**Hand-over after the visit, welding and handling cells**

The customer builds ready-made cells for small fabrication shops and sells them from a catalogue. They need a six-axis industrial robot arm, complete and ready to anchor to the floor, for welding and for loading parts. They plan 300 a year.

**What it must do**
- Carry 10 kg, tool included, at 1,450 mm reach from the turning axis to the wrist centre. The load's centre of mass may lie 100 mm in front of the tool face and 50 mm to one side.
- Work down on tables 900 mm high, under a 3 m ceiling, with tools up to 300 mm long.
- Turn at least 150° to each side of straight ahead.
- Move its three main axes at 150°/s or more and its wrist axes at 300°/s or more.
- Return to a taught point within ±0.1 mm.

**What it must fit**
- Tool face to ISO 9409-1-50-4-M6.
- The customer's own cabinet: six servo drives at 220 V, three-phase, 6 kW of motors in all. It connects by one power and one signal cable, both with size 16B rectangular connectors.
- Shops place it with a small hoist, so no more than 300 kg in all.

**Where it lives**
Weld spatter, grinding dust and coolant mist. They ask for IP54 on the body and IP67 on the wrist.

**Safety**
With the power cut, it must stay up under full load. If the control fails, a main axis running at full speed must be caught without breaking a main link. Parts that are cheap to renew may be spent.

**Cost**
They can pay for a works cost of about €9,000, without the cabinet. Processes and suppliers are ours to choose.

## Design

### What 10 kg at full stretch asks

I estimate 25 kg for the lower arm, 16 for the elbow, 12 for the forearm and 3 for the wrist. With the arm level and the load 100 mm beyond the tool face:

- Shoulder (J2): 9.81 × (25×0.30 + 16×0.65 + 12×1.10 + 3×1.40 + 10×1.55) ≈ 500 N m.
- Elbow (J3): 9.81 × (12×0.45 + 3×0.74 + 10×0.90) ≈ 163 N m.
- Wrist (J4, J5): 98 N × 0.202 m, plus 1.5 N m for the wrist itself, ≈ 21 N m.
- Tool axis (J6): 98 N × 0.05 m ≈ 5 N m.

### Four layout choices

| Choice | Taken | Alternative | Why it loses |
|---|---|---|---|
| Height | 600 mm pedestal, shoulder at 1,066 | On the floor; or 900 mm pedestal | On the floor the shoulder is at 466, far below a 900 table. At 900, the upright arm with a 300 tool reaches 3,112, through the ceiling |
| J1 drive | Hollow reducer, motor beside it | Motor on the axis | The harness would have to wrap round the outside through 300° or more |
| J3 drive | In the elbow | At the shoulder, with a parallel link | Motor and reducer weigh 9.5 kg, so it saves 9.81 × 9.5 × 0.65 = 61 N m at J2. J2 manages without, and the link adds pivots |
| J6 motor | In the forearm, by belt and mitre gears | In the wrist, in front of J5 | Motor, gear set and flange need 100 + 33 + 25 = 158 mm instead of 96. J5 then carries about 29 of its 31 N m, and motor leads must cross J5 |

The links are 650 and 700 mm, with the shoulder 100 mm ahead of J1: 1,450 in all. The lower arm stands to one side, but the forearm returns to the plane of J1, so the load hardly tilts the J2 bearing.

### Torque and speed, axis by axis

Rated torque is the lesser of the reducer's own and motor × ratio × 0.8.

| Axis | Needed, N m | Rated / peak, N m | Speed, °/s | Motor rpm / top |
|---|---|---|---|---|
| J1 | acceleration only | 490 / 1,225 | 175 | 3,350 / 5,000 |
| J2 | 500 | 617 / 1,830 | 175 | 3,530 / 5,000 |
| J3 | 163 | 231 / 690 | 185 | 3,730 / 5,000 |
| J4 | 21 | 34 / 74 | 330 | 5,600 / 6,000 |
| J5 | 21 | 31 / 70 | 360 | 6,000 / 6,000 |
| J6 | 5 | 16 / 34 | 600 | 5,000 / 6,000 |

J2 needs no balancer. Arm and load alone have about 64 kg m² round J1 at full stretch, which 1,225 N m brings to speed in 0.16 s; gears and rotor add to that. Two 2 kW motors, one of 750 W and three of 200 W make 5.35 kW.

The ±0.1 mm rules out worm gears. J1 to J3 get cycloidal reducers, J4 to J6 strain wave gears. J1's spur pair has 0.16 mm play at its pitch line. Behind the reducer that is 0.16/102/31.5 × 1,546 ≈ 0.08 mm at the tool face.

### Iron below the shoulder, aluminium above

Base and turret do not load J2, so they are ductile iron, which is stiffer. The lower arm casting weighs about 14 kg in aluminium. In iron it would gain 23 kg and cost J2 some 68 of its 117 N m in hand, before elbow and forearm follow. Its slimmest part is about 83 × 115 with 7 mm walls, a modulus of 80 cm³. J2's full peak puts 1,830/80 = 23 MPa there, a little more with the round corners.

The forearm hangs in its own crossed roller bearing, 70 × 100 × 13. That bears 27.7 kN × 42.1 mm = 1,166 N m, against about 480 at J3's peak. Without it, the small J4 reducer would carry that moment.

### A wrist built from gear sets

To save cost, J5 and J6 use bare size 17 strain wave sets in our own housings. Six screws and a friction shim hold each cup: 6 × 2.5 kN × 0.5 × 9.5 mm = 71 N m. J6 peaks at 34. J5 peaks at 70, so it gets two dowels as well. J5 turns on a 6810 and a 6808 bearing, J6 in a crossed roller bearing 50 × 80 × 13. Lip seals close J4, J5 and J6; the reducers of J1 to J3 have their own seals.

### Catching a runaway

J1's dog meets a mild steel finger that bends and is renewed. J2 runs into a polyurethane buffer at either end, J3 into a sleeved peg. Ribs and thickened walls back the lower arm where it is struck; I estimate up to 130 MPa there, still to be tested.

### Materials and processes at 300 a year

This volume pays for patterns but hardly for dies.

| Pieces | Material | Process | What it asks of the shape |
|---|---|---|---|
| Base, turret, turret flange | Ductile iron | Sand cast, machined | Draft, 3 mm stock on machined faces |
| Lower arm, elbow housing, forearm, wrist body | A356, T6 | Cored sand casting, milled | Openings that hold the cores, later covered |
| Elbow lid, guard cover | A356 | Sand cast, faced | Open hollow with draft |
| J1 gears | 16MnCr5 | Hobbed, case hardened | Clear run for the hob |
| Hubs, shafts, J5 housing, tool flange | C45; J6 hub 42CrMo4 | Turned, some fits ground | Related seats in one setting |
| Reducer pan, nose ring, J5 cap | 6061-T6 | Turned | Round outlines |
| Side and top covers | 6061-T6 | Milled | Flat joint faces |
| Pedestal | S235 | Laser-cut plates, sawn tube, welded | Top faced after welding |
| Small plates and covers | S235, S355 or 5052 | Laser-cut, some bent | One thickness each |
| Gaskets; cable bushes | NBR; acetal | Laser-cut; turned | Flat; round |

Reducers, motors with brake and absolute encoder, bearings, seals, belts, connectors and buffers are bought.

### The harness

It rises through J1 in a tube of 36 mm bore with flared acetal mouths. Two 14 mm trunks cross J2 in a guard, climb inside the lower arm and make a loose loop behind the elbow. Four 5 mm leads go on through the hollow J4. No cable crosses J5.

### Assembly and service

J1 is built up to the turret on a bench, then lowered into the base. J2, lower arm, elbow, forearm and wrist follow outward. The J4 belt is laid before the J3 motor closes the elbow. The harness is drawn through next, from the base outward, and only then gets its plugs. Grease nipples and drain plugs are reached from outside. The encoder battery sits behind the connector plate, with a second socket so that the new one goes in before the old one comes out.

### Check against the brief

- **10 kg, with the load's offset:** met on rated torque; the tightest is J2, 500 of 617 N m. At its full speed the 2 kW motor gives only 2,000 × 0.8 / 3.05 ≈ 525 N m, so that margin is thin. At the 150°/s asked it gives about 611; the links must be weighed before 175°/s is promised with full load.
- **Reach 1,450 mm:** met.
- **Tables and ceiling:** met; a 300 tool pointing down on a table puts the wrist at 900 + 300 + 96 = 1,296, just 230 above the shoulder; top with that tool at 2,812.
- **Turning 150° each way:** met, 165°.
- **Speeds:** met, 175°/s and 330°/s at the slowest. J5's motor has no speed in reserve.
- **±0.1 mm:** to be tested; J1's gear play uses a large share, and the reducers' lost motion has still to be added.
- **Tool face, 16B connectors, 6 kW:** met; four M6 on a 50 mm circle with a 31.5 pilot, 5.35 kW.
- **300 kg:** met by estimate, 259 kg with the pedestal; to be weighed.
- **Floor anchors:** four 22 mm holes on a 410 mm square are drawn; the pull on the anchors, also in a J2 crash, isn't worked out yet.
- **IP54 and IP67:** to be tested. First the lower arm must be closed: its hub grommet stands open round the trunks, and its two covers have no gaskets.
- **Weld spatter:** not shown. The loop behind the elbow and the motor leads outside the turret lie bare, so their jackets must be proved against spatter or sleeved.
- **Stays up without power:** met for the load; J2's brake holds 1.5 × 6.4 × 121 ≈ 1,160 N m. On J4 to J6 the brake acts through a belt, so a broken belt frees that axis. The manual therefore has these belts renewed every 8,000 hours of work, or after three years at the latest, and forbids anyone to reach under a load that isn't propped.
- **Runaway:** missed on J2 and J3; J1 to be tested. On J2's rear buffer I estimate 58 kN × 0.162 m ≈ 9,400 N m of tilt at J1's bearing, which also uses up the preload of the turret's M6 screws. A J3 crash bends the forearm's bearing beyond its rating. The manual has all of these checked after a crash. Thicker rubber would foul the lower arm's hub and head, so before release J2's two stops and J3's peg must be made to crush or bend like J1's finger, at a force that keeps both bearings and the turret's screws within their limits; that force, and the stroke it needs, have still to be worked out and tried, and may cost some travel, or a larger J1 reducer. The model still has the polyurethane buffers and the sleeved peg.
- **€9,000:** not costed; drives and castings must be priced before release. Sand castings, the bare wrist gear sets and only three motor sizes serve it.

Other trade-offs: each robot needs a shim and a seal sleeve ground to fit at J4, and the J4 belt lies deep in the elbow. At work, J1's main bearing sees about 1,830 + 1.9 kN × 0.1 m ≈ 2,000 N m of tilt, which its supplier must confirm. If he can't, J2's peak torque has to be limited or the J1 reducer enlarged.

design.py (build123d, millimetres) builds the pieces and their assembly, and ends with product, the parts list, where each made piece names the folder of its shop programs. Its other words: bodies: what moves as one, the first standing still; joins: how the copies of a body hold; joints: a tree, each at 0 in the pose drawn; couples: gears, screws, belts and cables; cables: drawn only; order: each copy with the way it comes from, and how far; show: about six seconds of the product at work; stands: false if it is held, hung or bolted down; mounted: what a wall, door or bench holds; yearly: how many are made in a year; spec: the ratings, loads, sizes and flows of such a product; drives: what moves each axis; tools: tool points with their payload; tolerances: datums, sizes and fits that matter, by piece. Part 1 of 6:

FILE: design.py
"""Six-axis industrial robot, 1,450 mm reach and 10 kg payload, on a welded pedestal.

Each link is drawn in its own frame: the arm reaches toward -x, and the lower arm stands on the +y side.
A casting is its raw form, less its cores, less what is machined. Covers and plates lie on z = 0.
"""

import functools
import math
from bisect import bisect
from itertools import accumulate
from typing import NamedTuple

from build123d import *


class Reducer(NamedTuple):
    """Mounting sizes of a bought reducer. Its flange lies on z = 0 and its output looks toward +z."""

    flange_d: float
    flange_t: float
    pcd: float
    screws: int
    thread: int
    spigot_d: float
    spigot_h: float
    body_d: float
    body_h: float
    out_d: float
    out_h: float
    out_pcd: float
    out_screws: int
    out_thread: int
    out_depth: float


class Servo(NamedTuple):
    """Frame sizes of a bought servo motor with brake and encoder. Its face lies on z = 0, its shaft points to -z."""

    frame: float
    flange_t: float
    body_l: float
    length: float
    spigot_d: float
    spigot_h: float
    pcd: float
    thread: int
    shaft_d: float
    shaft_l: float
    key: float
    sockets: tuple


class Holes(NamedTuple):
    """Like round features on one face, whose z points out of the metal.

    kind: "drill", "ream", "tap" (blind), "tap through", "bore" (H7, with a lead-in), "pocket", "spot" (cleared up to `depth` above the face),
    "notch" (a slot that runs out away from the face's origin), or "slot" (a short, shut one that points at that origin).
    head: diameter and depth of a counterbore.
    """

    face: Plane
    at: list
    d: float
    depth: float
    kind: str = "drill"
    head: tuple = ()


def facing(origin, normal):
    """A face at origin. Its sketch stands upright, or runs along x if the face is level."""
    return Plane(origin, (1, 0, 0) if normal[2] else Vector(0, 0, 1).cross(Vector(normal)), normal)


def polar(r, angle):
    return r * math.cos(math.radians(angle)), r * math.sin(math.radians(angle))


def ring(pcd, count, start=None):
    """Points on a bolt circle; they straddle the x axis unless a start angle is given."""
    return [polar(pcd / 2, (180 / count if start is None else start) + k * 360 / count) for k in range(count)]


def grid(xs, ys):
    return [(x, y) for x in xs for y in ys]


def spigot_r(bore, play=None):
    """The radius of a spigot that slides into a bore."""
    return (bore - (play or FIT)) / 2


def square(w, h=None):
    return grid((-w / 2, w / 2), (-(h or w) / 2, (h or w) / 2))


UP, DOWN, FRONT, REAR, LEFT, RIGHT = (0, 0, 1), (0, 0, -1), (-1, 0, 0), (1, 0, 0), (0, -1, 0), (0, 1, 0)
CENTRE = [(0, 0)]
ON = (Align.CENTER, Align.CENTER, Align.MIN)
UNDER = (Align.CENTER, Align.CENTER, Align.MAX)

# ---- Axes
PEDESTAL_H = 600
SHOULDER_X, SHOULDER_Z = 100, 466  # J2 ahead of J1, and above the feet
ARM_L, FOREARM_L, FLANGE_L = 650, 700, 96
SWING, LEAN, DROOP, WRIST_BEND = 32, 16.5, 4, 86

# ---- Shop sizes
DRAFT, STOCK = 2, 3  # of the sand castings: degrees, machining stock
SLOPE = math.tan(math.radians(DRAFT))
FIT, PRESS, LEAD_IN, EDGE = 0.04, 0.02, 0.8, 0.5  # play of a small spigot, interference of a bearing, chamfer of a bore, chamfer of a cut edge
TURNED_PLAY, MILLED_PLAY = 0.04, 0.12  # more play for a seat of over 100 mm that is not ground
PITCH = {3: 0.5, 4: 0.7, 5: 0.8, 6: 1, 8: 1.25, 10: 1.5, 12: 1.75, 16: 2, 20: 2.5, 25: 1.5}
CLEAR = {3: 3.4, 4: 4.5, 5: 5.5, 6: 6.6, 8: 9, 10: 11, 12: 13.5, 16: 18}
HEAD = {3: (5.5, 2.5), 4: (7, 3), 5: (8.5, 4), 6: (10, 5), 8: (13, 6), 10: (16, 8), 12: (18, 10), 16: (24, 14)}  # ISO 4762: head, key
KEYWAY = {3: 1.4, 5: 2.3, 6: 2.8}  # DIN 6885: depth in the hub, by the key's width
CORD, GROOVE_W, GROOVE_H = 3, 4, 2.3  # O-rings in face grooves, squeezed 23%; thin ones have half these sizes
GASKET_T, SEATED = 1, 0.8  # flat gaskets as cut and as squeezed
DOWEL_D, DOWEL_L, DOWEL_HOLE = 8, 20, 11  # the pins that clock each link on its seat, and the depth of their blind holes
SLOT_W, SLOT_RUN = DOWEL_D + PRESS, 2  # beside a close spigot such a pin stands in a radial slot, so that it only clocks
SPOT_D, SPOT_STOCK = 10, 1.5  # the seat of an M5 head on a cast skin
NOTCH_W, NOTCH_RUN = 4, 12  # an axis is at zero when one gauge blade enters the notches on both sides of it
PRESSURE_RING_T = 5  # steel rings under the heads of the J2 and J3 screws
CLAMP_GAP = 0.3  # under a ring that clamps a bearing, so that all the pull of its screws goes into the bearing

# ---- Bought drives
# The J4 unit has the sizes of its catalogue, and the cycloidal units those of their type
J1_GEAR = Reducer(222, 16, 208, 8, 8, 182, 22, 188, 44, 160, 48, 128, 9, 10, 22)
J2_GEAR = Reducer(222, 18, 204, 16, 8, 190, 16, 190, 58, 160, 66, 128, 12, 10, 22)
J3_GEAR = Reducer(159, 16, 146, 16, 6, 112, 10, 130, 44, 108, 50, 84, 12, 8, 18)
J4_GEAR = Reducer(95, 8, 84, 12, 3, 74, 25.5, 74, 16, 62, 19, 46, 8, 4, 6)
J1_RATIO, J2_RATIO, J3_RATIO, J4_RATIO, J5_RATIO, J6_RATIO = 32.5, 121, 121, 80, 100, 50
OUTPUT_DOWEL_R = {J1_GEAR: 64, J2_GEAR: 64, J3_GEAR: 34}
CRANK_BORES = {J1_GEAR: (18, 44), J2_GEAR: (30, 44), J3_GEAR: (20, 29)}  # three run through each output, and grease with them: diameter, distance from the axis
# J5 and J6 are built round strain wave cup sets of size 17, whose three parts have the sizes of their catalogue.
SPLINE_D, SPLINE_W, SPLINE_BORE, SPLINE_PCD, SPLINE_HOLE = 60, 6.5, 43.3, 54, 3.5
CUP_D, CUP_DEPTH, CUP_WALL, CUP_BOSS_D, CUP_BOSS_T, CUP_BORE, CUP_PCD = 42.9, 21.4, 0.7, 27.2, 3.6, 11, 19
CUP_PIN_D, CUP_PIN_L, CUP_PINS = 3, 8, ring(21, 2, 0)  # two dowel holes in the cup's boss; J5 uses them
DIAMOND_D, DIAMOND_LAND, DIAMOND_WAIST = 2.99, 1, 2.4  # its second pin is relieved toward the first, so that both go in and both carry torque
WAVE_D, WAVE_HUB_D, WAVE_L, WAVE_BORE, WAVE_SET_Z = 41, 18.8, 11.1, 8, 8.8
BIG_SERVO = Servo(130, 12, 146, 178, 110, 5, 145, 8, 22, 55, 6, (108, 160))
MID_SERVO = Servo(80, 8, 112, 142, 70, 3, 90, 6, 19, 35, 6, (92, 110))
SMALL_SERVO = Servo(60, 7, 78, 100, 50, 3, 70, 5, 14, 30, 5, (48, 65))
DRAW_BOLTS, DRAW_BOLT_L, DRAW_GRIP = {BIG_SERVO: 8, MID_SERVO: 6}, 25, 12  # they hold the input gears on the shaft ends, which are tapped to DIN 332 D
SOCKET_X, MOTOR_SEAL_R, MOTOR_SEAMS = 85, 59.5, (28, 84, 128)  # of the large motors: round sockets, O-ring under the flange, joints of the frame
SOCKET_THREADS, PLUG_STEMS = (23, 17), ((14, 6), (9, 9))  # power and encoder, on the large motors and on the smaller ones: neither plug enters the other's socket
PLUG_STEM, PLUG_L, PLUG_W, PLUG_H = 5, 18, 13, 10  # flat plugs of the smaller motors
STUB_D, STUB_KEY, KEY_L, KEY_SEAT = 10, 3, 10, 1.8  # the shafts of the wrist
GAP = 0.45  # between the fixed and the moving parts of a bought unit

# ---- Pedestal
TOP_W, TOP_T, TOP_CORNER, TOP_SPARE_PITCH = 370, 24, 22, 318
COLUMN_W, COLUMN_WALL, COLUMN_R = 320, 8, 16
FLOOR_W, FLOOR_T, FLOOR_R, ANCHOR_PITCH, ANCHOR_D, VENT_D = 480, 20, 30, 410, 22, 60
COLUMN_H = PEDESTAL_H - TOP_T - FLOOR_T

# ---- Base
FOOT_PITCH, FOOT_R, FOOT_T, FOOT_SPOT, DOWEL_PITCH = 240, 34, 26, 33, 196
TOE_W, TOE_PROUD = 26, 2
BASE_H, SKIRT_R, RELIEF_Y, RELIEF_H = 170, 141, 129, 4
BASE_CONE = [(133, -STOCK), (123.5, 70), (118, BASE_H + STOCK)]  # radius, height
SILL_R, SILL_Z0, SILL_Z1 = 82, 100, 117  # the ledge that carries J1
PAN_D, PAN_PCD, PAN_FLOOR_Z, PAN_RING_R, PAN_SEAL_OD, PAN_SEAL_W = 223, 200, 127, 95.5, 62, 8  # the pan on it, which holds the reducer and its grease
BASE_ROOM = [(123, -STOCK), (114.5, 70), (113, SILL_Z0 - 4), (109, SILL_Z0), (SILL_R, SILL_Z0), (SILL_R, SILL_Z1 + STOCK), (PAN_D / 2 - STOCK, SILL_Z1 + STOCK), (PAN_D / 2 - STOCK, BASE_H + STOCK)]
BOX_X0, BOX_X1, BOX_W, BOX_H, BOX_BEVEL, NECK_W = 154, 248, 218, 182, 14, 144
BOX_WALL, BOX_RIM, BOX_ROOM_Z0, BOX_ROOM_Z1, BOX_MOUTH_W, BOX_MOUTH_Z0, BOX_MOUTH_Z1 = 11, 16, 9, 170, 166, 16, 156
NECK_ROOM_X, EARTH_X, EARTH_Z, EARTH_BOSS_D, FOOT_STOCK = 128, 131, 144, 16, 2
WEB_W, WEB_H, SCOOP_R = 72, 86, 23
MARK_ANGLE, MARK_R, MARK_W, MARK_STEP_Z = -35, 133, 20, 132
STOP_X, STOP_Z, STOP_T, STOP_TIP_X, STOP_PIN_X, STOP_R = 208, 188, 20, 139, 182, 20
STOP_PIN_D, STOP_PIN_L, STOP_PIN_SUNK, FINGER_TIP_R, FINGER_ROOT_R = 16, 40, 24, 6, 14
J1_SEAT_Z = BASE_H - J1_GEAR.flange_t
RATING_X, RATING_Y, RATING_W, RATING_L, RATING_T = 207, -62, 42, 62, 0.5  # the rating plate, on top of the connector box

# ---- Connector plate, and the encoders' battery behind it
PANEL_W, PANEL_H, PANEL_T, PANEL_Z = 200, 160, 5, 88
HOOD_Y, HOOD_W, HOOD_H, HOOD_L, HOOD_HOLE_W, HOOD_HOLE_H, HOUSING_H = 52, 43, 94, 92, 36, 82, 28  # size 16B of EN 175301-801
INSERT_L, YOKE_L = 14, 44  # behind each connector
BOARD_W, BOARD_H, BOARD_T, BOARD_Y, STANDOFF_L, STANDOFF_D = 50, 56, 1.6, 34, 10, 4.2
BOARD_INLET_X, BOARD_INLET_Y, BOARD_OUTLET_Y = 7, -20, 19  # two sockets for the old and the new battery, one for the encoders
BATTERY_W, BATTERY_H, BATTERY_T, BATTERY_Y = 34, 58, 30, -32

# ---- J1 gearing
MODULE, WHEEL_TEETH, PINION_TEETH, BACKLASH = 2, 102, 28, 0.16
WHEEL_Z0, WHEEL_W, WHEEL_WEB, WHEEL_RIM_R, WHEEL_PILOT = 235, 17, 10, 88, 3
SLEEVE_D, SLEEVE_BORE, SLEEVE_PCD = 66, 46, 56  # the reducer's hollow input
PINION_Z0, PINION_W, PINION_L, PINION_HUB = 233, 21, 41, 42
J1_TUBE_D, J1_TUBE_BORE, J1_TUBE_COLLAR = 42, 36, 45
BUSH_BORE, BUSH_L, BUSH_RIM, BUSH_PRESS = 33, 12, 3, 0.1  # acetal mouths of that tube
J1_CENTRES, J1_MOTOR_ANGLE = MODULE * (WHEEL_TEETH + PINION_TEETH) / 2, -27
J1_MOTOR_X, J1_MOTOR_Y = polar(J1_CENTRES, J1_MOTOR_ANGLE)

# ---- Turret
J1_OUT_Z = J1_SEAT_Z + J1_GEAR.out_h
DISC_R, DISC_Z0, DISC_FLOOR_Z, DISC_NECK_R, DISC_SPIGOT_D, DISC_SEAL_R, DISC_SCREW_R = 135, 208, 218, 88, 220, 115, 126.5
DISC_BORE = 88  # it lays the reducer's crank bores open to the gear room
DOG_R0, DOG_R1, DOG_TOOTH_R, DOG_T, DOG_ANGLE, DOG_TOOTH_ANGLE = 112, 136, 155, 12, 28, 6.5
DRUM_R, DRUM_Z0, DRUM_Z1 = 137, 222, 276
GEAR_ROOM_R, GEAR_ROOM_Z1, PINION_ROOM_R, PINION_ROOM_Z0, DECK_Z = 107, 262, 37, 228, 272
DRUM_WALL, GREASE_R, CARRIER_SEAL_R, J2_SEAL_R, J2_FLOOR_GAP = 13, 78, 75, 88, 1
RING_R, RING_FACE_R, RING_W, RECESS_R = 124, 103, 64, 91
J2_SEAT_Y, J2_MOTOR_Y = -STOCK, -38
PAD_W, PAD_Z0, PAD_Z1, PAD_Y1, BULGE_R = 134, 260, 286, 36, 46
GLAND_X, GLAND_Y, GLAND_Z, GLAND_PLATE_W, GLAND_PLATE_T, GLAND_BOSS_W, GLAND_HOLE, GLAND_THREAD = -78, -82, 316, 62, 4, 68, 40, 32
DUCT_W, DUCT_Z, DUCT_Y1, DUCT_BORE = 76, 300, 178, 52
POST_X, POST_Y, POST_Z0, POST_D, POST_H, POST_STUD, POST_STUD_L = 62, 101, 272, 40, 142, 16, 17
BUFFER_D, BUFFER_H, BUFFER_THREAD, BUFFER_STUD = 50, 30, 10, 16
FRONT_BUFFER_D, FRONT_BUFFER_H = 60, 40  # the forward one has the shorter lever: 270 J squash it 29 to 41%, at 42 to 54 kN
RAMP_X, RAMP_Y, RAMP_Z, RAMP_TILT, RAMP_BOSS_Z = -71, 86, 285, 37, 255  # its seat, and the underside of the boss beneath it
LEVEL_PLUG_X, LEVEL_PLUG_Y, LEVEL_PLUG_Z = 112, -108, 244
BRACKET_X, BRACKET_Y, BRACKET_W, BRACKET_H, BRACKET_FOOT, BRACKET_T, BRACKET_R = 205, 22, 24, 220, 52, 6, 10

# ---- Cable guard, on the far side of the shoulder
GUARD_LOBES = [(0, 0, 66), (106, 60, 58), (SHOULDER_X, SHOULDER_Z - DUCT_Z, 92)]  # centre and radius, from the duct
GUARD_T, GUARD_RIM, GUARD_RIM_T, GUARD_H, GUARD_WALL = 6, 16, 6, 62, 4
GUARD_SEAT = GUARD_RIM_T - SPOT_STOCK  # the rim under a screw's head
GROMMET_HOLE, GROMMET_BORE = 44, 36

# ---- Lower arm. Rows: z along it, y0 to y1 across, x0 to x1 deep, fullness
HUB_R, HUB_Y0, HUB_Y1, HUB_SKIRT_R, HUB_WEB, HUB_MOUTH_R, HUB_COVER_R = 124, -1, 164, 114, 16, 83, 97
HEAD_R, HEAD_Y0, HEAD_Y1, HEAD_SKIRT_R, HEAD_WEB, HEAD_MOUTH_R, HEAD_COVER_R = 89, 104, 214, 82, 13, 59, 73
ARM_ROWS = [(2, 34, 146, -112, 70, 4), (65, 38, 158, -111, 54, 4), (130, 58, 166, -99, 40, 4.5), (195, 79, 173, -87, 38, 4.5), (260, 93, 179, -78, 41, 4.5), (325, 103, 186, -71, 44, 4.5),
            (390, 112, 195, -67, 47, 4.5), (455, 120, 205, -66, 51, 4.5), (520, 126, 209, -63, 56, 4.5), (585, 129, 206, -60, 58, 4), (648, 131, 200, -58, 60, 4)]
ARM_WALL, ARM_COVER_T, HUB_DISH, HEAD_DISH, DISH_FLOOR, ARM_EARTH_R = 7, 3, 64, 48, 8, 43
HEAD_SEAL_R, J2_PORT_R, J3_PORT_R, PORT_D, OUTLET_WAY = 50, 54, 34, 6, 4.5  # both webs shut their reducers; spent grease leaves each by a port and a way to the rim
ARM_LUGS = [(146, 62, 46), (550, 130, 75)]  # zeroing lugs: z, inner face y, rear edge x
LUG_H, LUG_T, LUG_HOLE = 50, 28, 14
MARK_LUG_X, MARK_LUG_Z, MARK_LUG_Y0, MARK_LUG_Y1 = -74, -116, 16, 48
OUTLET_X, OUTLET_Y, OUTLET_PAD_W = 91, 189, 36  # where the harness leaves the arm
STRIKE_Y0, STRIKE_Y1, STRIKE_L, J2_BACK_STOP = 86, 130, 50, 79  # the pad that lies level on the rear buffer, and the lean at which it does
J2_FRONT_STOP, BACKING_T, BACKING_R, BACKING_FOOT_R, BACKING_Y = 138, 19, 30, 62, 6  # the wall is thickened inward where the forward buffer meets it
PROP_T, PROP_L, PROP_Y0, PROP_Y1 = 14, 84, -40, 52  # and a rib props it from the hub's web
STRIKE_RIB_TIP, STRIKE_RIB_ROOT = 14, 18  # a rib crosses half of the hollow behind each end of the rear buffer's pad
FOLD_X, FOLD_Y, FOLD_Z, FOLD_T = -61, 162, 556, 17  # where the J3 stop meets the front of the arm, and the wall's thickness there
TRUNK_D, TRUNK_OFFSET, TRUNK_TURN = 14, 8, 30  # the harness's two trunks, side by side, and how the pair stands in the guard
TRUNK_GLAND, TRUNK_GLAND_AF, TRUNK_GLAND_H, TRUNK_GLAND_PITCH, GLAND_NUT_T = 25, 30, 30, 42, 6  # M25 x 1.5 of EN 62444

# ---- Elbow. Nose rows: x, half width, bottom, top. Case rows: y, x0 to x1, z0 to z1, fullness of the four corners
NOSE_X, NOSE_R, NOSE_BORE, NOSE_RING_T, NOSE_PCD = -151, 64, 100, 14, 117
NOSE_ROWS = [(-162, 62, -61, 62), (-112, 78, -90, 77), (-62, 95, -111, 92), (-30, 95, -111, 92)]
CASE_ROWS = [(-118, -62, 56, -103, 96, (7, 3, 6, 3)), (-76, -62, 70, -111, 98, (7, 3.4, 4.5, 3.4)), (-34, -62, 77, -114, 99, (6, 4, 3.4, 4)), (8, -62, 77, -114, 99, (5, 4, 3, 4)),
             (50, -64, 77, -111, 96, (3.6, 3.6, 2.8, 3.6)), (70, -65, 76, -98, 89, (2.8, 2.8, 2.4, 2.8)), (84, -65, 72, -76, 76, 2.2)]
CASE_Y0, CASE_Y1, CASE_X1, CASE_WALL, J3_BOSS_R = -108, 92, 80, 6, 85
BAR_X0, BAR_X1, BAR_Y, BAR_W, BAR_Z = -88, 24, 42, 18, 112
LID_H, LID_WALL, LID_GRIP, LID_MOUTH = 24, 5, 12, (-46, 38, -80, 76)  # mouth: x0, x1, z0, z1
HATCH_W, HATCH_Z0, HATCH_Z1, HATCH_RIM, HATCH_T = 104, -105, 16, 11, 3
HATCH_GLANDS = [(side * TRUNK_GLAND_PITCH / 2, -12) for side in (-1, 1)]
J3_MOTOR_Y, J3_FLANGE_T, J3_SPIGOT_D, J3_SEAL_R, J3_MOTOR_SEAL_R = 72, 8, 128, 62.5, 37.75
J3_SEAT_Y = CASE_Y1 + J3_FLANGE_T
J3_INLET_Y, GREASE_WAY, EXTENSION_L = 81, 4, 25  # grease enters J3 on the motor side
PEG_X, PEG_Z, PEG_D, PEG_L, PEG_STUD, PEG_STUD_L = -111, 45, 44, 38, 20, 30  # the J3 stop
PEG_CORE, PEG_SLEEVE_L = 25, 40
J4_SEAT_X, J4_MOTOR_X, J4_CENTRES, J4_WALL = -116, -53, 72.34, 13
J4_BORE, J4_SHAFT_D, J4_INPUT_D, J4_INPUT_PCD, J4_INPUT_L = 21, 26, 34, 27.5, 6
J4_OUT_X = J4_SEAT_X - J4_GEAR.out_h
ROLLER_D, ROLLER_W, ROLLER_PITCH, ROLLER_SUNK = 70, 13, 84.2, 2  # the crossed roller bearing that carries the forearm, in the nose's bore
ROLLER_X0, ROLLER_X1 = NOSE_X + ROLLER_SUNK, NOSE_X + ROLLER_SUNK + ROLLER_W
J4_SHIM_T, SLEEVE_NIP, NOSE_RING_R = 1, 0.04, 52.75  # under the forearm's hub; on the bearing's inner ring; the O-ring under the nose ring
LINER_D, LINER_BORE, LINER_COLLAR, LINER_COLLAR_L, LINER_X1, LINER_PRESS = 19, 16, 30, 9, -66, 0.08
MOUTH_D, MOUTH_BORE, MOUTH_GRIP, MOUTH_L, MOUTH_FLARE = 38, 15.5, 5.5, 9, 10  # the acetal bush on its rear end
INLINE_L, INLINE_W, TIE_W, TIE_T = 40, 20, 4.8, 1.3  # the two connectors of the wrist leads, and their ties
SHELF_Z, SHELF_W, SHELF_L, SHELF_T, SHELF_FOOT, INLINE_YS = 44, 24, 80, 2, 17, (10, 42)  # the shelf that keeps them off the J3 motor
TAB_X, TAB_W, TAB_SLANT, TAB_Z, TAB_TIE_Z, WRIST_LEAD_D = -42, 22, 13, 16, 23, 5  # its tab, down the motor's front, to which the wrist leads are tied

# ---- Belts of 5 mm pitch, and the plates that the three small motors slide on
BELT_PITCH, BELT_W, BELT_LAND, BELT_BACK, BELT_TOOTH = 5, 9, 0.57, 1.2, 1.9
PULLEY_TEETH, J4_PULLEY_TEETH, PULLEY_FACE, PULLEY_GROOVE, PULLEY_GROOVE_H = 22, 28, 10.5, 3, 2.2
PULLEY_HUB_D, PULLEY_HUB_L, PULLEY_FLANGE_T, PULLEY_Y = 26, 7, 1.2, 52.5
SLIDE_L, SLIDE_W, SLIDE_T, SLIDE_SCREWS, SLIDE_TRAVEL = 62, 82, 5, square(20, 72), 4
J4_BELT_X = J4_MOTOR_X - SMALL_SERVO.shaft_l + PULLEY_FACE / 2

# ---- Forearm. Rows: x, half width, half height, fullness
TUBE_X, TUBE_R, TUBE_WALL = -166, 52, 6
SEAL_LAND_D, TUBE_PILOT, TUBE_END_T, TUBE_END_HOLE, HUB_DOWEL_D, HUB_DOWEL_L, HUB_DOWEL_R = 80, 5, 12, 34, 4, 10, 30
HUB_FRONT_X = TUBE_X - TUBE_PILOT
TUBE_ROWS = [(TUBE_X + 2 * STOCK, TUBE_R, TUBE_R, 2), *[(x, TUBE_R, TUBE_R, 2) for x in (-205, -245, -285)], (-325, 52.5, TUBE_R, 2.05), (-365, 56, TUBE_R, 2.5), (-405, 61, TUBE_R, 3.4)]
FORK_END_R, FORK_HALF_H, FORK_L, FORK_GAP, FORK_W, CROTCH_X = 58, 53.5, 280, 102, 130, -575
FORK_BOSS = [(49, 53), (44.5, 36.5), (0, 33)]  # as cast: radius, distance from the middle
FORK_PLAY = 1  # from each milled boss to the wrist
COVER_T, COVER_WALL, COVER_EDGE_R, COVER_RIM, COVER_SCREW_PITCH = 12, 2.5, 5, 11.5, 67
BELT_ROOM_Y, LEDGE_Y, BAY_W, BAY_H, BAY_X0, BAY_X1, WINDOW_H = 56.5, 42, 66, 94, -567, -380, 62
J5_CENTRES, J6_CENTRES, FORK_SEAT_Y, CROTCH_HOLE = 195, 270, 46, 60
FORK_BORE, FORK_FLANGE_D, FORK_FLANGE_T, FORK_PCD = 64, 84, 6, 74  # the seat in each cheek
TOP_COVER_X, TOP_COVER_L, TOP_COVER_W, TOP_COVER_T, TOP_COVER_Z, TOP_MOUTH_L, TOP_MOUTH_W = -480, 140, 86, 7, 55, 112, 60

# ---- Wrist
BARREL_R, BARREL_W, NECK_R, NECK_Z = 45, 76, 48, -64
WRIST_WEB_Y, SUPPORT_D, SUPPORT_OD, SUPPORT_W, SUPPORT_Y = 15, 40, 52, 7, 30
SUPPORT_BOSS_D, SUPPORT_LAND_BORE = 58, 59  # the support bearing lies in a boss, and the sleeve reaches over that with a land for the second J5 seal
SMALL_OD, SMALL_W, SHIM_T = 22, 6, 0.5  # sealed bearings 6900-2RS, and the shims of the wrist
BEVEL_MODULE, BEVEL_TEETH, BEVEL_FACE, BEVEL_BACK, BEVEL_HUB, BEVEL_WAY = 1.5, 20, 6, 28, 22, 33
BLACK_RING_T, END_RING_T, END_PCD, END_SEAL_W, END_BEVEL = 10, 12, 87, 9, 1.5
WRIST_PLUG_Y, VENT_PLUG_Y, VENT_PLUG_PITCH = -25, -6, 13

# Round each cup set
CUP_ROOM, CUP_RELIEF_R, CUP_RELIEF_W, CUP_RELIEF, GRIP_SHIM_T = 44.5, 18, 8, 1, 0.2  # room for the cup to flex; the friction shim under its boss
CLAMP_D, CLAMP_T, CLAMP_SPIGOT, PILOT_D, PILOT_OD, PILOT_W = 27, 7.2, 6, 5, 13, 4  # the clamp on the boss, and the bearing 695 in it
CLIP_GROOVE, CLIP_SLOT, CLIP_T, WAVE_FLAT, INPUT_FLOAT = 7.6, 0.9, 0.8, 0.5, 0.2  # DIN 471 8 x 0.8; the flat for a set screw; end play of an input shaft

# J5, measured from the wrist centre toward its cheek
J5_OUT_Y, J5_BEARING_Y, J5_BEARING_D, J5_BEARING_OD, J5_SEAL_OD, J5_SEAL_W = 22, 23, 50, 65, 80, 7
J5_HOUSING_T, J5_CAP_T, J5_CAP_SPIGOT, J5_CAP_LIP, J5_RING_R, J5_COLLAR, J5_SPACER_T = 9, 5, 1.5, 0.8, 32.75, 0.6, 1.5
CUP_PIN_HOLE = 5  # blind, so that neither pin can drop among the mitre gears
J5_SPLINE_Y, J5_CAP_Y = J5_OUT_Y + GRIP_SHIM_T + CUP_DEPTH, FORK_SEAT_Y + J5_HOUSING_T
J5_INPUT_Y = J5_SPLINE_Y + WAVE_L + J5_COLLAR
J5_PULLEY_Y = J5_INPUT_Y + SMALL_W + J5_SPACER_T

# J6, measured from the wrist centre toward the tool
J6_INPUT_Z, J6_INPUT_D, J6_INPUT_OD, J6_INPUT_W = 29, 17, 35, 10  # sealed bearing 6003-2RS
BOND_GAP = 0.03  # it is bonded in with retaining compound, at the depth that the pilot bearing gives the shaft
J6_ROLLER_Z, J6_ROLLER_D, J6_ROLLER_OD, J6_ROLLER_PITCH, J6_LIP_D, J6_RING_R = 58, 50, 80, 64.3, 68, 36.75  # the crossed roller bearing, and the O-rings on its faces
J6_SPLINE_Z, J6_HUB_END, J6_SHOULDER_D, J6_SHOULDER_T, J6_HUB_PCD, END_SPIGOT = 51.5, 81, 56, 2.5, 41, 1.5
J6_OUT_Z = J6_SPLINE_Z + CUP_DEPTH + GRIP_SHIM_T

TOOL_R, TOOL_PCD, TOOL_PILOT, TOOL_PILOT_H, TOOL_DOWEL = 31.5, 50, 31.5, 6, 6  # ISO 9409-1-50-4-M6
TOOL_FLANGE_T = FLANGE_L - J6_ROLLER_Z - ROLLER_W
HOLDER_T, POINTER_D, POINTER_L, POINTER_TIP = 10, 15, 86, 26


# ==== Ways of drawing


def section(x, y0, y1, z0, z1, n):
    """A rounded outline across X, whose halves lean in from the parting at z = 0. n is its fullness, or that of each corner."""
    y, half, edges = (y0 + y1) / 2, (y1 - y0) / 2, []
    corners = n if isinstance(n, tuple) else (n,) * 4
    for high, powers in ((z1, corners[:2]), (z0, corners[2:])):
        lean, fine = SLOPE * abs(high) * min(min(corners) - 2, 1), []
        for k in range(401):
            t, power = k * math.pi / 400, 2 / powers[k > 200]
            rise = math.sin(t) ** power if 0 < k < 400 else 0
            fine.append(Vector(x, y + (half - lean * rise) * math.copysign(abs(math.cos(t)) ** power, math.cos(t)), high * rise))
        run = [0, *accumulate((b - a).length for a, b in zip(fine, fine[1:]))]
        spots = [(bisect(run, s := run[-1] * k / 16) - 1, s) for k in range(1, 16)]
        points = [fine[0], *(fine[i] + (fine[i + 1] - fine[i]) * ((s - run[i]) / (run[i + 1] - run[i])) for i, s in spots), fine[-1]]
        ways = [Vector(0, -lean, way * high).normalized() * (run[-1] / 16) for way in (1, -1)]
        edges.append(Edge.make_spline(points, ways, parameters=list(range(17)), scale=False))
    return Wire(edges)


def flowing(rows, wall=0, at=Plane.XY, ruled=False):
    """A smooth solid along X through rows (x, y0, y1, z0, z1, n); with wall, the room inside it."""
    return Solid.make_loft([at * section(x, y0 + wall, y1 - wall, z0 + wall, z1 - wall, n) for x, y0, y1, z0, z1, n in rows], ruled)


def wrapped(circles, inset=0):
    """The outline that a cord makes round circles (x, y, radius), listed counter-clockwise."""
    circles = [(Vector(x, y), r - inset) for x, y, r in circles]
    pairs = list(zip(circles, circles[1:] + circles[:1]))
    turns = [math.degrees(math.atan2((b - a).Y, (b - a).X) - math.acos((ra - rb) / (b - a).length)) for (a, ra), (b, rb) in pairs]
    edges = []
    for k, ((a, ra), (b, rb)) in enumerate(pairs):
        span = (turns[k] - turns[k - 1]) % 360
        edges.append(Edge.make_three_point_arc(*(a + Vector(polar(ra, turns[k - 1] + span * f)) for f in (0, 0.5, 1))))
        edges.append(Edge.make_line(a + Vector(polar(ra, turns[k])), b + Vector(polar(rb, turns[k]))))
    return Face(Wire(edges))


def panel(x0, x1, y0, y1, r):
    """A rectangle with round corners."""
    return wrapped([(x0 + r, y0 + r, r), (x1 - r, y0 + r, r), (x1 - r, y1 - r, r), (x0 + r, y1 - r, r)])


def drafted(plane, outline, up, down=0, angle=DRAFT):
    """An outline on a parting plane, drawn out to one or both sides with draft."""
    halves = [Solid.extrude_taper(plane * outline, plane.z_dir * way, angle) for way in (up, -down) if way]
    return halves[0].fuse(halves[1]) if len(halves) > 1 else halves[0]


def broken(outline, edge=EDGE):
    """The half section (r, z) of a turned piece, listed counter-clockwise, with its square outer corners chamfered."""
    points = []
    for before, here, after in zip(outline[-1:] + outline, outline, outline[1:] + outline[:1]):
        a, b = Vector(here) - Vector(before), Vector(after) - Vector(here)
        if here[0] > 0 and a.normalized().cross(b.normalized()).Z > 0.99 and min(a.length, b.length) > 2 * edge:
            points += [tuple(Vector(here) - a.normalized() * edge)[:2], tuple(Vector(here) + b.normalized() * edge)[:2]]
        else:
            points.append(here)
    return points


def half(outline, plane=Plane.XY):
    """A half section (r, z), ready to be revolved about the plane's z axis."""
    return Face(Wire.make_polygon([plane.from_local_coords((r, 0, z)) for r, z in outline]))


def spun(outline, plane=Plane.XY):
    """A half section revolved about the plane's z axis."""
    return Solid.revolve(half(outline, plane), 360, Axis(plane.origin, plane.z_dir))


def radial_slot(spot, width, runs):
    """A slot that points at the origin; the centres of its ends lie `runs` further out than the spot."""
    ends = [Vector(spot) + Vector(spot).normalized() * run for run in runs]
    return wrapped([(end.X, end.Y, width / 2) for end in ends])


def cutters(*tables):
    """The solids that tables of holes take away."""
    solids = []
    for face, at, d, depth, kind, head in tables:
        r = d / 2
        if kind in ("notch", "slot"):
            runs = (0, NOTCH_RUN) if kind == "notch" else (-SLOT_RUN / 2, SLOT_RUN / 2)
            solids += [Solid.extrude(face * radial_slot(spot, d, runs), face.z_dir * -depth) for spot in at]
            continue
        side = [(r, 0), (r, -depth)]
        if kind == "tap":
            side += [(r - PITCH[d] / 2, -depth), (r - PITCH[d] / 2, -depth - 3 * PITCH[d])]
        elif kind == "bore":
            side = [(r + LEAD_IN, 0), (r, -LEAD_IN), (r, -depth)]
        elif kind == "spot":
            side = [(r, depth), (r, 0)]
        if head:
            side = [(head[0] / 2, 0), (head[0] / 2, -head[1]), (r, -head[1]), *side[1:]]
        tool = spun([(0, side[0][1]), *side, (0, side[-1][1])])
        solids += [face.location * Pos(x, y) * tool for x, y in at]
    return solids


def clearing(tapped, top, head=(), face=Plane.XY):
    """Clearance holes that match tapped ones, in a piece that lies on `face` and is `top` thick."""
    return Holes(face.offset(top), tapped.at, CLEAR[tapped.d], top, "drill", head)


def case_threads(gear, face, depth, kind="tap"):
    return Holes(face, ring(gear.pcd, gear.screws), gear.thread, depth, kind)


def output_threads(gear, face=Plane.XY):
    return Holes(face.offset(gear.out_h), ring(gear.out_pcd, gear.out_screws), gear.out_thread, gear.out_depth, "tap through")


def output_dowel(gear, face, depth=DOWEL_HOLE):
    """The hole of the pin that clocks a link on a reducer's output."""
    return Holes(face, [(OUTPUT_DOWEL_R[gear], 0)], DOWEL_D, depth, "ream")


def spline_threads(face):
    return Holes(face, ring(SPLINE_PCD, 12), 3, 8.5, "tap")


def cup_seat(face, web):
    """What a flexspline's boss is screwed to."""
    return {"Cup pilot": Holes(face, CENTRE, CUP_BORE, 3, "bore"), "Cup screws": Holes(face, ring(CUP_PCD, 6), 3, web, "tap through")}


def zero_notch(face, r, angle, depth):
    return Holes(face, [polar(r, angle)], NOTCH_W, depth, "notch")


def motor_threads(servo, face, depth, kind="tap"):
    return Holes(face, ring(servo.pcd, 4), servo.thread, depth, kind)


def groove(face, r, w=GROOVE_W, depth=GROOVE_H):
    """The groove of an O-ring in a face."""
    return spun([(r - w / 2, -depth), (r + w / 2, -depth), (r + w / 2, 1), (r - w / 2, 1)], face)


def keyway(bore, key):
    """The slot for a parallel key in a hub, toward +x."""
    return Pos(bore / 4 + KEYWAY[key] / 2, 0) * Box(bore / 2 + KEYWAY[key], key, 400, mode=Mode.PRIVATE)


def involute(teeth, module, depth=1.25):
    """One flank from root to tip, as (radius, half the tooth's angle)."""
    pitch_r, pressure = module * teeth / 2, math.radians(20)
    base_r, root_r, tip_r = pitch_r * math.cos(pressure), pitch_r - depth * module, pitch_r + module

    def angle(r):
        roll = math.acos(min(base_r / r, 1))
        return math.degrees((math.pi * module / 2 - BACKLASH / 2) / (2 * pitch_r) + math.tan(pressure) - pressure - math.tan(roll) + roll)

    return [(r, angle(r)) for r in (root_r, pitch_r - 0.3 * module, tip_r)]


def spur_outline(teeth):
    """A spur gear with a tooth on the x axis."""
    flank, edges = involute(teeth, MODULE), []
    for k in range(teeth):
        middle = k * 360 / teeth
        rising, falling = [polar(r, middle - a) for r, a in flank], [polar(r, middle + a) for r, a in flank[::-1]]
        edges += [Edge.make_three_point_arc(*rising), Edge.make_line(rising[-1], falling[0]), Edge.make_three_point_arc(*falling),
                  Edge.make_line(falling[-1], polar(flank[0][0], middle + 360 / teeth - flank[0][1]))]
    return Face(Wire(edges))


def pitch_radius(teeth):
    return teeth * BELT_PITCH / (2 * math.pi)


def pulley_grooves(teeth, z0, z1):
    """The round-bottomed grooves of a toothed pulley, the first on the x axis."""
    floor = pitch_radius(teeth) - BELT_LAND - PULLEY_GROOVE_H
    slot = Solid.extrude(Pos(0, 0, z0) * wrapped([(floor + r, 0, PULLEY_GROOVE / 2) for r in (PULLEY_GROOVE / 2, 4)]), (0, 0, z1 - z0))
    return [Rot(0, 0, k * 360 / teeth) * slot for k in range(teeth)]


# ==== Pedestal

TOP_FACE, FOOT_DOWELS = Plane.XY.offset(TOP_T), square(DOWEL_PITCH, FOOT_PITCH)
TOP_HOLES = {
    "Robot's feet": Holes(TOP_FACE, square(FOOT_PITCH), 16, TOP_T, "tap through"),
    "Spare holes": Holes(TOP_FACE, square(TOP_SPARE_PITCH), 12, 16),
    "Foot dowels": Holes(TOP_FACE, FOOT_DOWELS[::3], DOWEL_D, DOWEL_HOLE, "ream"),
}


def floor_plate_outline():
    with BuildSketch() as outline:
        RectangleRounded(FLOOR_W, FLOOR_W, FLOOR_R)
        with Locations(*square(ANCHOR_PITCH)):
            Circle(ANCHOR_D / 2, mode=Mode.SUBTRACT)
        Circle(VENT_D / 2, mode=Mode.SUBTRACT)
    return outline.sketch


def make_floor_plate():
    with BuildPart() as plate:
        extrude(floor_plate_outline(), FLOOR_T)
        chamfer([edge for edge in plate.edges().filter_by(Plane.XY) if edge.center().length > VENT_D], EDGE)
    return plate.part


def make_column():
    with BuildPart() as column:
        with BuildSketch():
            RectangleRounded(COLUMN_W, COLUMN_W, COLUMN_R)
            RectangleRounded(COLUMN_W - 2 * COLUMN_WALL, COLUMN_W - 2 * COLUMN_WALL, COLUMN_R - COLUMN_WALL, mode=Mode.SUBTRACT)
        extrude(amount=COLUMN_H)
    return column.part


def top_plate_outline():
    with BuildSketch() as outline:
        Rectangle(TOP_W, TOP_W)
        chamfer(outline.vertices(), TOP_CORNER)
    return outline.sketch


def make_top_plate():
    with BuildPart() as plate:
        extrude(top_plate_outline(), TOP_T)
        chamfer(plate.edges().filter_by(Plane.XY), EDGE)
        add(cutters(*TOP_HOLES.values()), mode=Mode.SUBTRACT)
    return plate.part


# ==== Base

BASE_PARTING = Plane.XY.offset(-STOCK)
BASE_TOP, J1_SEAT, FOOT_FACE = Plane.XY.offset(BASE_H), Plane.XY.offset(J1_SEAT_Z), Plane.XY.offset(FOOT_T)
PANEL_FACE, STOP_FACE, EARTH_FACE = facing((BOX_X1, 0, PANEL_Z), REAR), facing((STOP_X, 0, STOP_Z), UP), facing((EARTH_X, 0, EARTH_Z), REAR)
SILL_TOP, SILL_UNDERSIDE, J1_DRAIN_FACE = Plane.XY.offset(SILL_Z1), facing((0, 0, SILL_Z0 + 2), DOWN), facing((0, PAN_D / 2 - 1, PAN_FLOOR_Z + 2), RIGHT)
PAN_SCREWS = ring(PAN_PCD, 8, 11.25)  # between the reducer's screws and the drain
BASE_HOLES = {
    "Top face": Holes(BASE_TOP, CENTRE, 2 * BASE_CONE[-1][0] + 4, 15, "spot"),
    "Pan seat": Holes(BASE_TOP, CENTRE, PAN_D, BASE_H - SILL_Z1, "bore"),
    "Pan screws": Holes(SILL_TOP, [(x, -y) for x, y in PAN_SCREWS], CLEAR[8], SILL_Z1 - SILL_Z0),
    "Pan screw faces": Holes(SILL_UNDERSIDE, PAN_SCREWS, 16, 3, "spot"),
    "Way to the J1 drain": Holes(J1_DRAIN_FACE.offset(12), CENTRE, 16, 13),
    "Foot faces": Holes(FOOT_FACE, square(FOOT_PITCH), FOOT_SPOT, 4, "spot"),
    "Foot bolts": Holes(FOOT_FACE, square(FOOT_PITCH), CLEAR[16], FOOT_T),
    "Foot dowels": Holes(FOOT_FACE.offset(STOCK), FOOT_DOWELS, DOWEL_D, FOOT_T + STOCK, "ream"),  # two of them, across a corner, go over the pedestal's pins
    "Stop seat": Holes(STOP_FACE, [(-13, 0)], 76, 4, "spot"),
    "Stop bolt": Holes(STOP_FACE, CENTRE, 12, STOP_Z - BOX_ROOM_Z1, "tap through"),
    "Stop dowel": Holes(STOP_FACE, [(STOP_PIN_X - STOP_X, 0)], STOP_PIN_D, STOP_PIN_SUNK + 1, "ream"),
    "Connector plate screws": Holes(PANEL_FACE, grid((-92, 92), (-62, 0, 62)), 5, 12, "tap"),
    "Earth face": Holes(EARTH_FACE, CENTRE, EARTH_BOSS_D + 4, STOCK + 1, "spot"),
    "Earth screw": Holes(EARTH_FACE, CENTRE, 6, 11, "tap"),
    "J1 zero notch": zero_notch(Plane.XY.offset(BOX_H), MARK_R, MARK_ANGLE, 9),
}


@functools.cache
def base_casting():
    with BuildPart() as base:
        with BuildSketch(Plane.XZ):
            with BuildLine():
                ThreePointArc(*BASE_CONE)
                Polyline(BASE_CONE[-1], (0, BASE_H + STOCK), (0, -STOCK), BASE_CONE[0])
            make_face()
        revolve(axis=Axis.Z)

        # connector box, and the neck that joins it to the cone
        rear = BOX_X1 + STOCK + 2.5
        with BuildPart(mode=Mode.PRIVATE) as box:
            with BuildSketch(BASE_PARTING) as plan:
                Polygon((60, -NECK_W / 2), (BOX_X0, -NECK_W / 2), (BOX_X0, -BOX_W / 2), (rear, -BOX_W / 2), (rear, BOX_W / 2), (BOX_X0, BOX_W / 2), (BOX_X0, NECK_W / 2), (60, NECK_W / 2), align=None)
                fillet(plan.vertices().filter_by_position(Axis.X, BOX_X0 - 1, BOX_X0 + 1), 14)
            extrude(amount=BOX_H + STOCK, taper=1)
            split(bisect_by=Plane((BOX_X1, 0, BOX_H - BOX_BEVEL), z_dir=(1, 0, 1.2)), keep=Keep.BOTTOM)
            fillet([e for e in box.edges() if abs(e.center().Y) > 10 and e.bounding_box().min.Z > BOX_H - 30], 6)
        add(box.part)
        fillet([e for e in base.edges(Select.NEW) if e.length > BASE_H], 20)

        # sole with four feet
        with BuildPart(mode=Mode.PRIVATE) as sole:
            with BuildSketch(BASE_PARTING) as plan:
                Circle(SKIRT_R)
                add([wrapped([(x, y, FOOT_R), (0.6 * x, 0.6 * y, FOOT_R + 14)]) for x, y in square(FOOT_PITCH)])
                fillet([v for v in plan.vertices() if abs(Vector(v).length - SKIRT_R) < 0.1 and abs(v.Y) > 1], 30)
            extrude(amount=FOOT_T + STOCK + FOOT_STOCK, taper=DRAFT)
            fillet(sole.edges().group_by(Axis.Z)[-1], 3)
        add(sole.part)
        fillet([e for e in base.edges(Select.NEW) if e.center().Z > FOOT_T], 6)

        # each front foot has a web with a scoop for its bolt, and a square toe
        for x, y in square(FOOT_PITCH)[:2]:
            add(Solid.make_loft([Wire.make_circle(r, Plane((f * x, f * y, z))) for f, r, z in ((0.86, WEB_W / 2 - 2, FOOT_T - 4), (0.5, WEB_W / 2 - 6, WEB_H))]))
            fillet(base.edges(Select.NEW), 8)
            scoop = wrapped([(x, y, SCOOP_R + 3), (0.86 * x, 0.95 * y, SCOOP_R - 4), (0.95 * x, 0.86 * y, SCOOP_R - 4)][:: 1 if y < 0 else -1])
            add(drafted(Plane.XY.offset(WEB_H + 1), scoop, 0, WEB_H - FOOT_T - FOOT_STOCK + 0.5, 3), mode=Mode.SUBTRACT)
            add(drafted(BASE_PARTING, panel(x - FOOT_R - TOE_PROUD, x - FOOT_R + 12, y - TOE_W / 2, y + TOE_W / 2, 3), FOOT_T + STOCK))

        # boss of the J1 stop, and the rib that carries the zero mark
        add(drafted(Plane.XY.offset(BOX_H - 2), wrapped([(x, 0, STOP_R + 2) for x in (STOP_PIN_X, STOP_X)]), STOP_Z + 4 - BOX_H, angle=10))
        add(Rot(0, 0, MARK_ANGLE) * Solid.make_loft([Pos(0, 0, z) * panel(MARK_R - 20, MARK_R + out, -w, w, 7).outer_wire() for z, out, w in ((FOOT_T - 4, 3, MARK_W / 2 + 3), (BOX_H - 1, 0, MARK_W / 2))]))
        add(Rot(0, 0, MARK_ANGLE) * Solid.make_loft([Pos(0, 0, z) * panel(MARK_R - 30, MARK_R + out, -w, w, 8).outer_wire() for z, out, w in ((FOOT_T - 5, 6, MARK_W + 2), (MARK_STEP_Z - 8, 4, MARK_W), (MARK_STEP_Z, -4, MARK_W - 6))], True))
        add(spun([(0, BASE_H + 2), (116, BASE_H + 2), (119, BOX_H + 1), (0, BOX_H + 1)]), mode=Mode.SUBTRACT)
    return base.part


def box_mouth():
    return panel(-BOX_MOUTH_W / 2, BOX_MOUTH_W / 2, BOX_MOUTH_Z0 - PANEL_Z, BOX_MOUTH_Z1 - PANEL_Z, 12)


@functools.cache
def base_core():
    with BuildPart() as core:
        revolve(half([(0, -STOCK), *BASE_ROOM, (0, BASE_H + STOCK)]), Axis.Z)
        for x0, x1, w, z1 in ((60, 180, NECK_W, SILL_Z0), (NECK_ROOM_X, 180, NECK_W, BOX_ROOM_Z1), (BOX_X0 + BOX_WALL, BOX_X1 - BOX_RIM, BOX_W, BOX_ROOM_Z1)):
            extrude(facing((x0, 0, 0), REAR) * panel(BOX_WALL - w / 2, w / 2 - BOX_WALL, BOX_ROOM_Z0, z1, 12), x1 - x0)
        extrude(PANEL_FACE.offset(12) * box_mouth(), -BOX_RIM - 16)

        # bosses for the earth terminal and under the stop's dowel
        extrude(EARTH_FACE.offset(STOCK) * Face(Wire.make_circle(EARTH_BOSS_D / 2)), -10, mode=Mode.SUBTRACT)
        with Locations((STOP_PIN_X, 0, STOP_Z)):
            Cylinder(STOP_R, STOP_PIN_SUNK + 6, align=UNDER, mode=Mode.SUBTRACT)
    return core.part


def make_base():
    with BuildPart() as base:
        add(base_casting())
        add(base_core(), mode=Mode.SUBTRACT)
        split(bisect_by=Plane.XY, keep=Keep.TOP)
        split(bisect_by=PANEL_FACE, keep=Keep.BOTTOM)
        with PolarLocations(RELIEF_Y + 10, 3, start_angle=90, angular_range=270):
            add(Solid.extrude(panel(-10, 20, -58, 58, 10), (0, 0, RELIEF_H)), mode=Mode.SUBTRACT)
        add(cutters(*BASE_HOLES.values()), mode=Mode.SUBTRACT)
    return base.part

# ==== Turret

TURRET_PARTING = facing((0, 0, 0), LEFT)
TURRET_SOLE, J1_MOTOR_FACE = facing((0, 0, DRUM_Z0), DOWN), facing((J1_MOTOR_X, J1_MOTOR_Y, PAD_Z1), UP)
J2_SEAT, J2_MOTOR_FACE = facing((-SHOULDER_X, J2_SEAT_Y, SHOULDER_Z), RIGHT), facing((-SHOULDER_X, J2_MOTOR_Y, SHOULDER_Z), LEFT)
J2_FLOOR = J2_SEAT.offset(-J2_GEAR.spigot_h - J2_FLOOR_GAP)
GLAND_FACE, DUCT_FACE = facing((GLAND_X, GLAND_Y, GLAND_Z), LEFT), facing((0, DUCT_Y1, DUCT_Z), RIGHT)
POST_FACE, J1_NIPPLE_FACE = facing((POST_X, POST_Y, POST_Z0), UP), facing((72, 58, POST_Z0), UP)
RAMP_FACE, LEVEL_PLUG_FACE = Plane(Pos(RAMP_X, RAMP_Y, RAMP_Z) * Rot(0, -RAMP_TILT, 0)), facing((LEVEL_PLUG_X, LEVEL_PLUG_Y, LEVEL_PLUG_Z), LEFT)
PAD_SPAN = -PAD_W / 2 - 2, PAD_W / 2 + 8, -PAD_W / 2 - 4, PAD_Y1 - J1_MOTOR_Y + 4  # of the milled faces
GLAND_SPAN = -GLAND_BOSS_W / 2 - 4, GLAND_BOSS_W / 2 + 4, -GLAND_BOSS_W / 2, GLAND_BOSS_W / 2 + 4
TURRET_HOLES = {
    "Seat for the turret flange": Holes(TURRET_SOLE, CENTRE, DISC_SPIGOT_D, 6, "bore"),
    "Cable tube bore": Holes(TURRET_SOLE.offset(DRUM_Z0 - GEAR_ROOM_Z1), CENTRE, J1_TUBE_D, 18, "bore"),
    "Flange screws": Holes(TURRET_SOLE, [polar(DISC_SCREW_R, -15 - 30 * k) for k in range(10)], 6, 15, "tap"),
    "Flange dowel": Holes(TURRET_SOLE, [polar(DISC_SCREW_R, -90)], DOWEL_D, DOWEL_HOLE, "ream"),
    "J1 motor seat": Holes(J1_MOTOR_FACE, CENTRE, BIG_SERVO.spigot_d, 7, "bore"),
    "J1 motor screws": motor_threads(BIG_SERVO, J1_MOTOR_FACE, 15),
    "Bracket screws": Holes(J1_MOTOR_FACE, [(BRACKET_X - J1_MOTOR_X - x, BRACKET_Y - J1_MOTOR_Y) for x in (30, 44)], 5, 11, "tap"),
    "Post seat": Holes(POST_FACE, CENTRE, POST_D + 2, 6, "spot"),
    "Post thread": Holes(POST_FACE, CENTRE, POST_STUD, POST_STUD_L, "tap through"),
    "Buffer seat": Holes(RAMP_FACE, CENTRE, FRONT_BUFFER_D + 4, 4 * STOCK, "spot"),
    "Buffer thread": Holes(RAMP_FACE, CENTRE, BUFFER_THREAD, BUFFER_STUD + 3, "tap"),
    "J1 nipple seat": Holes(J1_NIPPLE_FACE, CENTRE, 22, 6, "spot"),
    "J1 grease nipple": Holes(J1_NIPPLE_FACE, CENTRE, 6, POST_Z0 - GEAR_ROOM_Z1, "tap through"),
    "J2 face": Holes(J2_SEAT, CENTRE, 2 * RING_R + 6, STOCK + 1, "spot"),
    "J2 reducer seat": Holes(J2_SEAT, CENTRE, J2_GEAR.spigot_d, J2_GEAR.spigot_h + J2_FLOOR_GAP, "bore"),
    "J2 reducer screws": case_threads(J2_GEAR, J2_SEAT, 19),
    "J2 zero notch": zero_notch(J2_SEAT, RING_R - 3, 150, 8),
    "Guard screws": Holes(DUCT_FACE, square(50), 6, 13, "tap"),
    "J2 motor face": Holes(J2_MOTOR_FACE, CENTRE, 2 * RECESS_R - 4, STOCK + 1, "spot"),
    "J2 motor seat": Holes(J2_MOTOR_FACE, CENTRE, BIG_SERVO.spigot_d, 6, "bore"),
    "J2 motor screws": motor_threads(BIG_SERVO, J2_MOTOR_FACE, 10),
    "J2 grease nipple": Holes(J2_MOTOR_FACE, [(GREASE_R, 0)], 6, 18, "tap through"),
    "J2 vent": Holes(J2_MOTOR_FACE, [(0, GREASE_R)], 6, 18, "tap through"),
    "Gland plate screws": Holes(GLAND_FACE, square(48), 5, 10, "tap"),
    "Level plug seat": Holes(LEVEL_PLUG_FACE, CENTRE, 14, 8, "spot"),
    "Level plug": Holes(LEVEL_PLUG_FACE, CENTRE, 6, 14, "tap through"),
}


def ring_outline(r, front, rear):
    """The shoulder ring, with the neck that flows down into the drum."""
    return wrapped([(front + 8, DRUM_Z1 - 14, 8), (rear - 8, DRUM_Z1 - 14, 8), (-SHOULDER_X, SHOULDER_Z, r)])


@functools.cache
def turret_casting():
    sole, pad_x0, pad_x1 = DRUM_Z0 - STOCK - 3, J1_MOTOR_X - PAD_W / 2 - 1, J1_MOTOR_X + PAD_W / 2 + 3
    with BuildPart() as turret:
        # shoulder ring, whose neck flows down into the drum
        loft([TURRET_PARTING * ring_outline(RING_R, -119, 44), TURRET_PARTING.offset(RING_W) * ring_outline(RING_FACE_R, -102, 30)])
        fillet([e for e in turret.edges().group_by(Axis.Y)[0] if e.center().Z > PAD_Z1], 6)
        add(spun([(0, sole - 2), (180, sole - 2), (180, DRUM_Z1 - 2), (0, DRUM_Z1 + 3)], Plane.XY.rotated((0, 0, 90))))
        fillet(turret.edges(Select.NEW), 16)
        add(spun([(DRUM_R, 200), (200, 200), (200, DRUM_Z1 + 20), (DRUM_R, DRUM_Z1 + 20)]), mode=Mode.SUBTRACT)
        fillet([e for e in turret.edges().filter_by(GeomType.CIRCLE) if e.radius > DRUM_R - 1 and DRUM_Z1 - 4 < e.center().Z < DRUM_Z1], 6)

        add(drafted(TURRET_PARTING, panel(-300, 300, sole, 700, 8), 200, 200, 1.2), mode=Mode.INTERSECT)

        # bulge round the pinion
        bulges = [Plane.XY.offset(z) * wrapped([(J1_MOTOR_X, J1_MOTOR_Y, r), (J1_MOTOR_X, 0, r + 4)]) for z, r in ((sole - 2, BULGE_R - 2), (PAD_Z0 + 4, BULGE_R + 12))]
        add(Solid.make_loft([f.outer_wire() for f in bulges]) & drafted(TURRET_PARTING, panel(0, 220, sole, DRUM_Z1, 8), 150, angle=1.5))

        # pad of the J1 motor
        add(drafted(TURRET_PARTING, panel(pad_x0, pad_x1, PAD_Z0 - 3, PAD_Z1 + STOCK + 3, 6), PAD_W / 2 - J1_MOTOR_Y, PAD_Y1, 1.5))

        # boss of the cable gland, and the recess for the J2 motor
        add(drafted(TURRET_PARTING.offset(40), panel(GLAND_X - GLAND_BOSS_W / 2, GLAND_X + GLAND_BOSS_W / 2, PAD_Z0, GLAND_Z + GLAND_BOSS_W / 2, 8), STOCK - GLAND_Y - 40))
        add(spun([(0, STOCK), (RECESS_R - 3, STOCK), (RECESS_R, STOCK + 3), (RECESS_R + 4, 50), (0, 50)], J2_MOTOR_FACE), mode=Mode.SUBTRACT)

        # ramp of the forward buffer
        slope = [tuple(RAMP_FACE.from_local_coords((x, 0, 0)))[::2] for x in (FRONT_BUFFER_D / 2 + 2, -FRONT_BUFFER_D / 2 + 4)]
        add(drafted(TURRET_PARTING, wrapped([(x, z, 4) for x, z in (*slope, *[(-DUCT_W / 2, z) for _, z in slope[::-1]])]), 0, RAMP_Y + FRONT_BUFFER_D / 2, 1.2) & Solid.make_cylinder(DRUM_R - 1, SHOULDER_Z))

        # duct that takes the harness under the shoulder
        add(drafted(TURRET_PARTING.offset(10), panel(-DUCT_W / 2 - 4, DUCT_W / 2 + 4, DUCT_Z - DUCT_W / 2 - 4, DUCT_Z + DUCT_W / 2 + 2, 12), 0, DUCT_Y1 + STOCK + 10, 1.2))
    return turret.part


def duct_mouth():
    return panel(-DUCT_BORE / 2, DUCT_BORE / 2, -DUCT_BORE / 2, DUCT_BORE / 2 + 2, 22)


@functools.cache
def turret_cores():
    with BuildPart() as gears:
        wide = DRUM_R - DRUM_WALL
        revolve(half([(0, DRUM_Z0 - 12), (GEAR_ROOM_R, DRUM_Z0 - 12), (GEAR_ROOM_R, DRUM_Z0 + 16), (wide, DRUM_Z0 + 25), (wide, GEAR_ROOM_Z1 - 3), (wide - 3, GEAR_ROOM_Z1), (0, GEAR_ROOM_Z1)]), Axis.Z)
        with Locations((POST_X, POST_Y, POST_Z0 - POST_STUD_L)):  # a boss under the post
            Cylinder(POST_D / 2, POST_H, align=ON, mode=Mode.SUBTRACT)
        with Locations((RAMP_X, RAMP_Y, RAMP_BOSS_Z)):  # and one under the forward buffer
            Cylinder(FRONT_BUFFER_D / 2, FRONT_BUFFER_H, align=ON, mode=Mode.SUBTRACT)
        with Locations((J1_MOTOR_X, J1_MOTOR_Y, PINION_ROOM_Z0)):
            Cylinder(PINION_ROOM_R, PAD_Z1 + 12 - PINION_ROOM_Z0, align=ON)
    with BuildPart() as cables:
        extrude(facing((0, -10, DUCT_Z), RIGHT) * duct_mouth(), DUCT_Y1 + STOCK + 10)
        extrude(facing((0, 12, DUCT_Z), RIGHT) * panel(-DUCT_BORE / 2 - 5, DUCT_BORE / 2 + 5, -DUCT_BORE / 2 - 1, DUCT_BORE / 2 + 3, 8), DUCT_Y1 - 32)
        extrude(facing((0, -52, 0), RIGHT) * panel(-22, 102, DECK_Z + 2, GLAND_Z + 24, 16), 43)
        extrude(facing((0, 0, DECK_Z), UP) * Face(Wire.make_circle(DUCT_BORE / 2 - 1)), 30)
        extrude(GLAND_FACE.offset(STOCK) * Face(Wire.make_circle(GLAND_HOLE / 2)), -45)
    floor = -J2_GEAR.spigot_h - J2_FLOOR_GAP + STOCK
    shoulder = spun([(0, STOCK), (J2_GEAR.spigot_d / 2 - STOCK, STOCK), (J2_GEAR.spigot_d / 2 - STOCK - 1, floor), (40, floor), (40, J2_MOTOR_Y), (0, J2_MOTOR_Y)], J2_SEAT)
    return gears.part, cables.part, shoulder


def make_turret():
    with BuildPart() as turret:
        add(turret_casting())
        add(turret_cores(), mode=Mode.SUBTRACT)
        split(bisect_by=TURRET_SOLE, keep=Keep.BOTTOM)
        split(bisect_by=DUCT_FACE, keep=Keep.BOTTOM)
        for face, (x0, x1, y0, y1), stock in ((J1_MOTOR_FACE, PAD_SPAN, 10), (GLAND_FACE, GLAND_SPAN, STOCK + 1)):
            with Locations(face.location * Pos(x0, y0)):
                Box(x1 - x0, y1 - y0, stock, align=Align.MIN, mode=Mode.SUBTRACT)
        add([groove(J1_MOTOR_FACE, MOTOR_SEAL_R), groove(J2_MOTOR_FACE, MOTOR_SEAL_R), groove(J2_FLOOR, J2_SEAL_R, depth=GROOVE_H - J2_FLOOR_GAP)], mode=Mode.SUBTRACT)
        add(cutters(*TURRET_HOLES.values()), mode=Mode.SUBTRACT)
    return turret.part
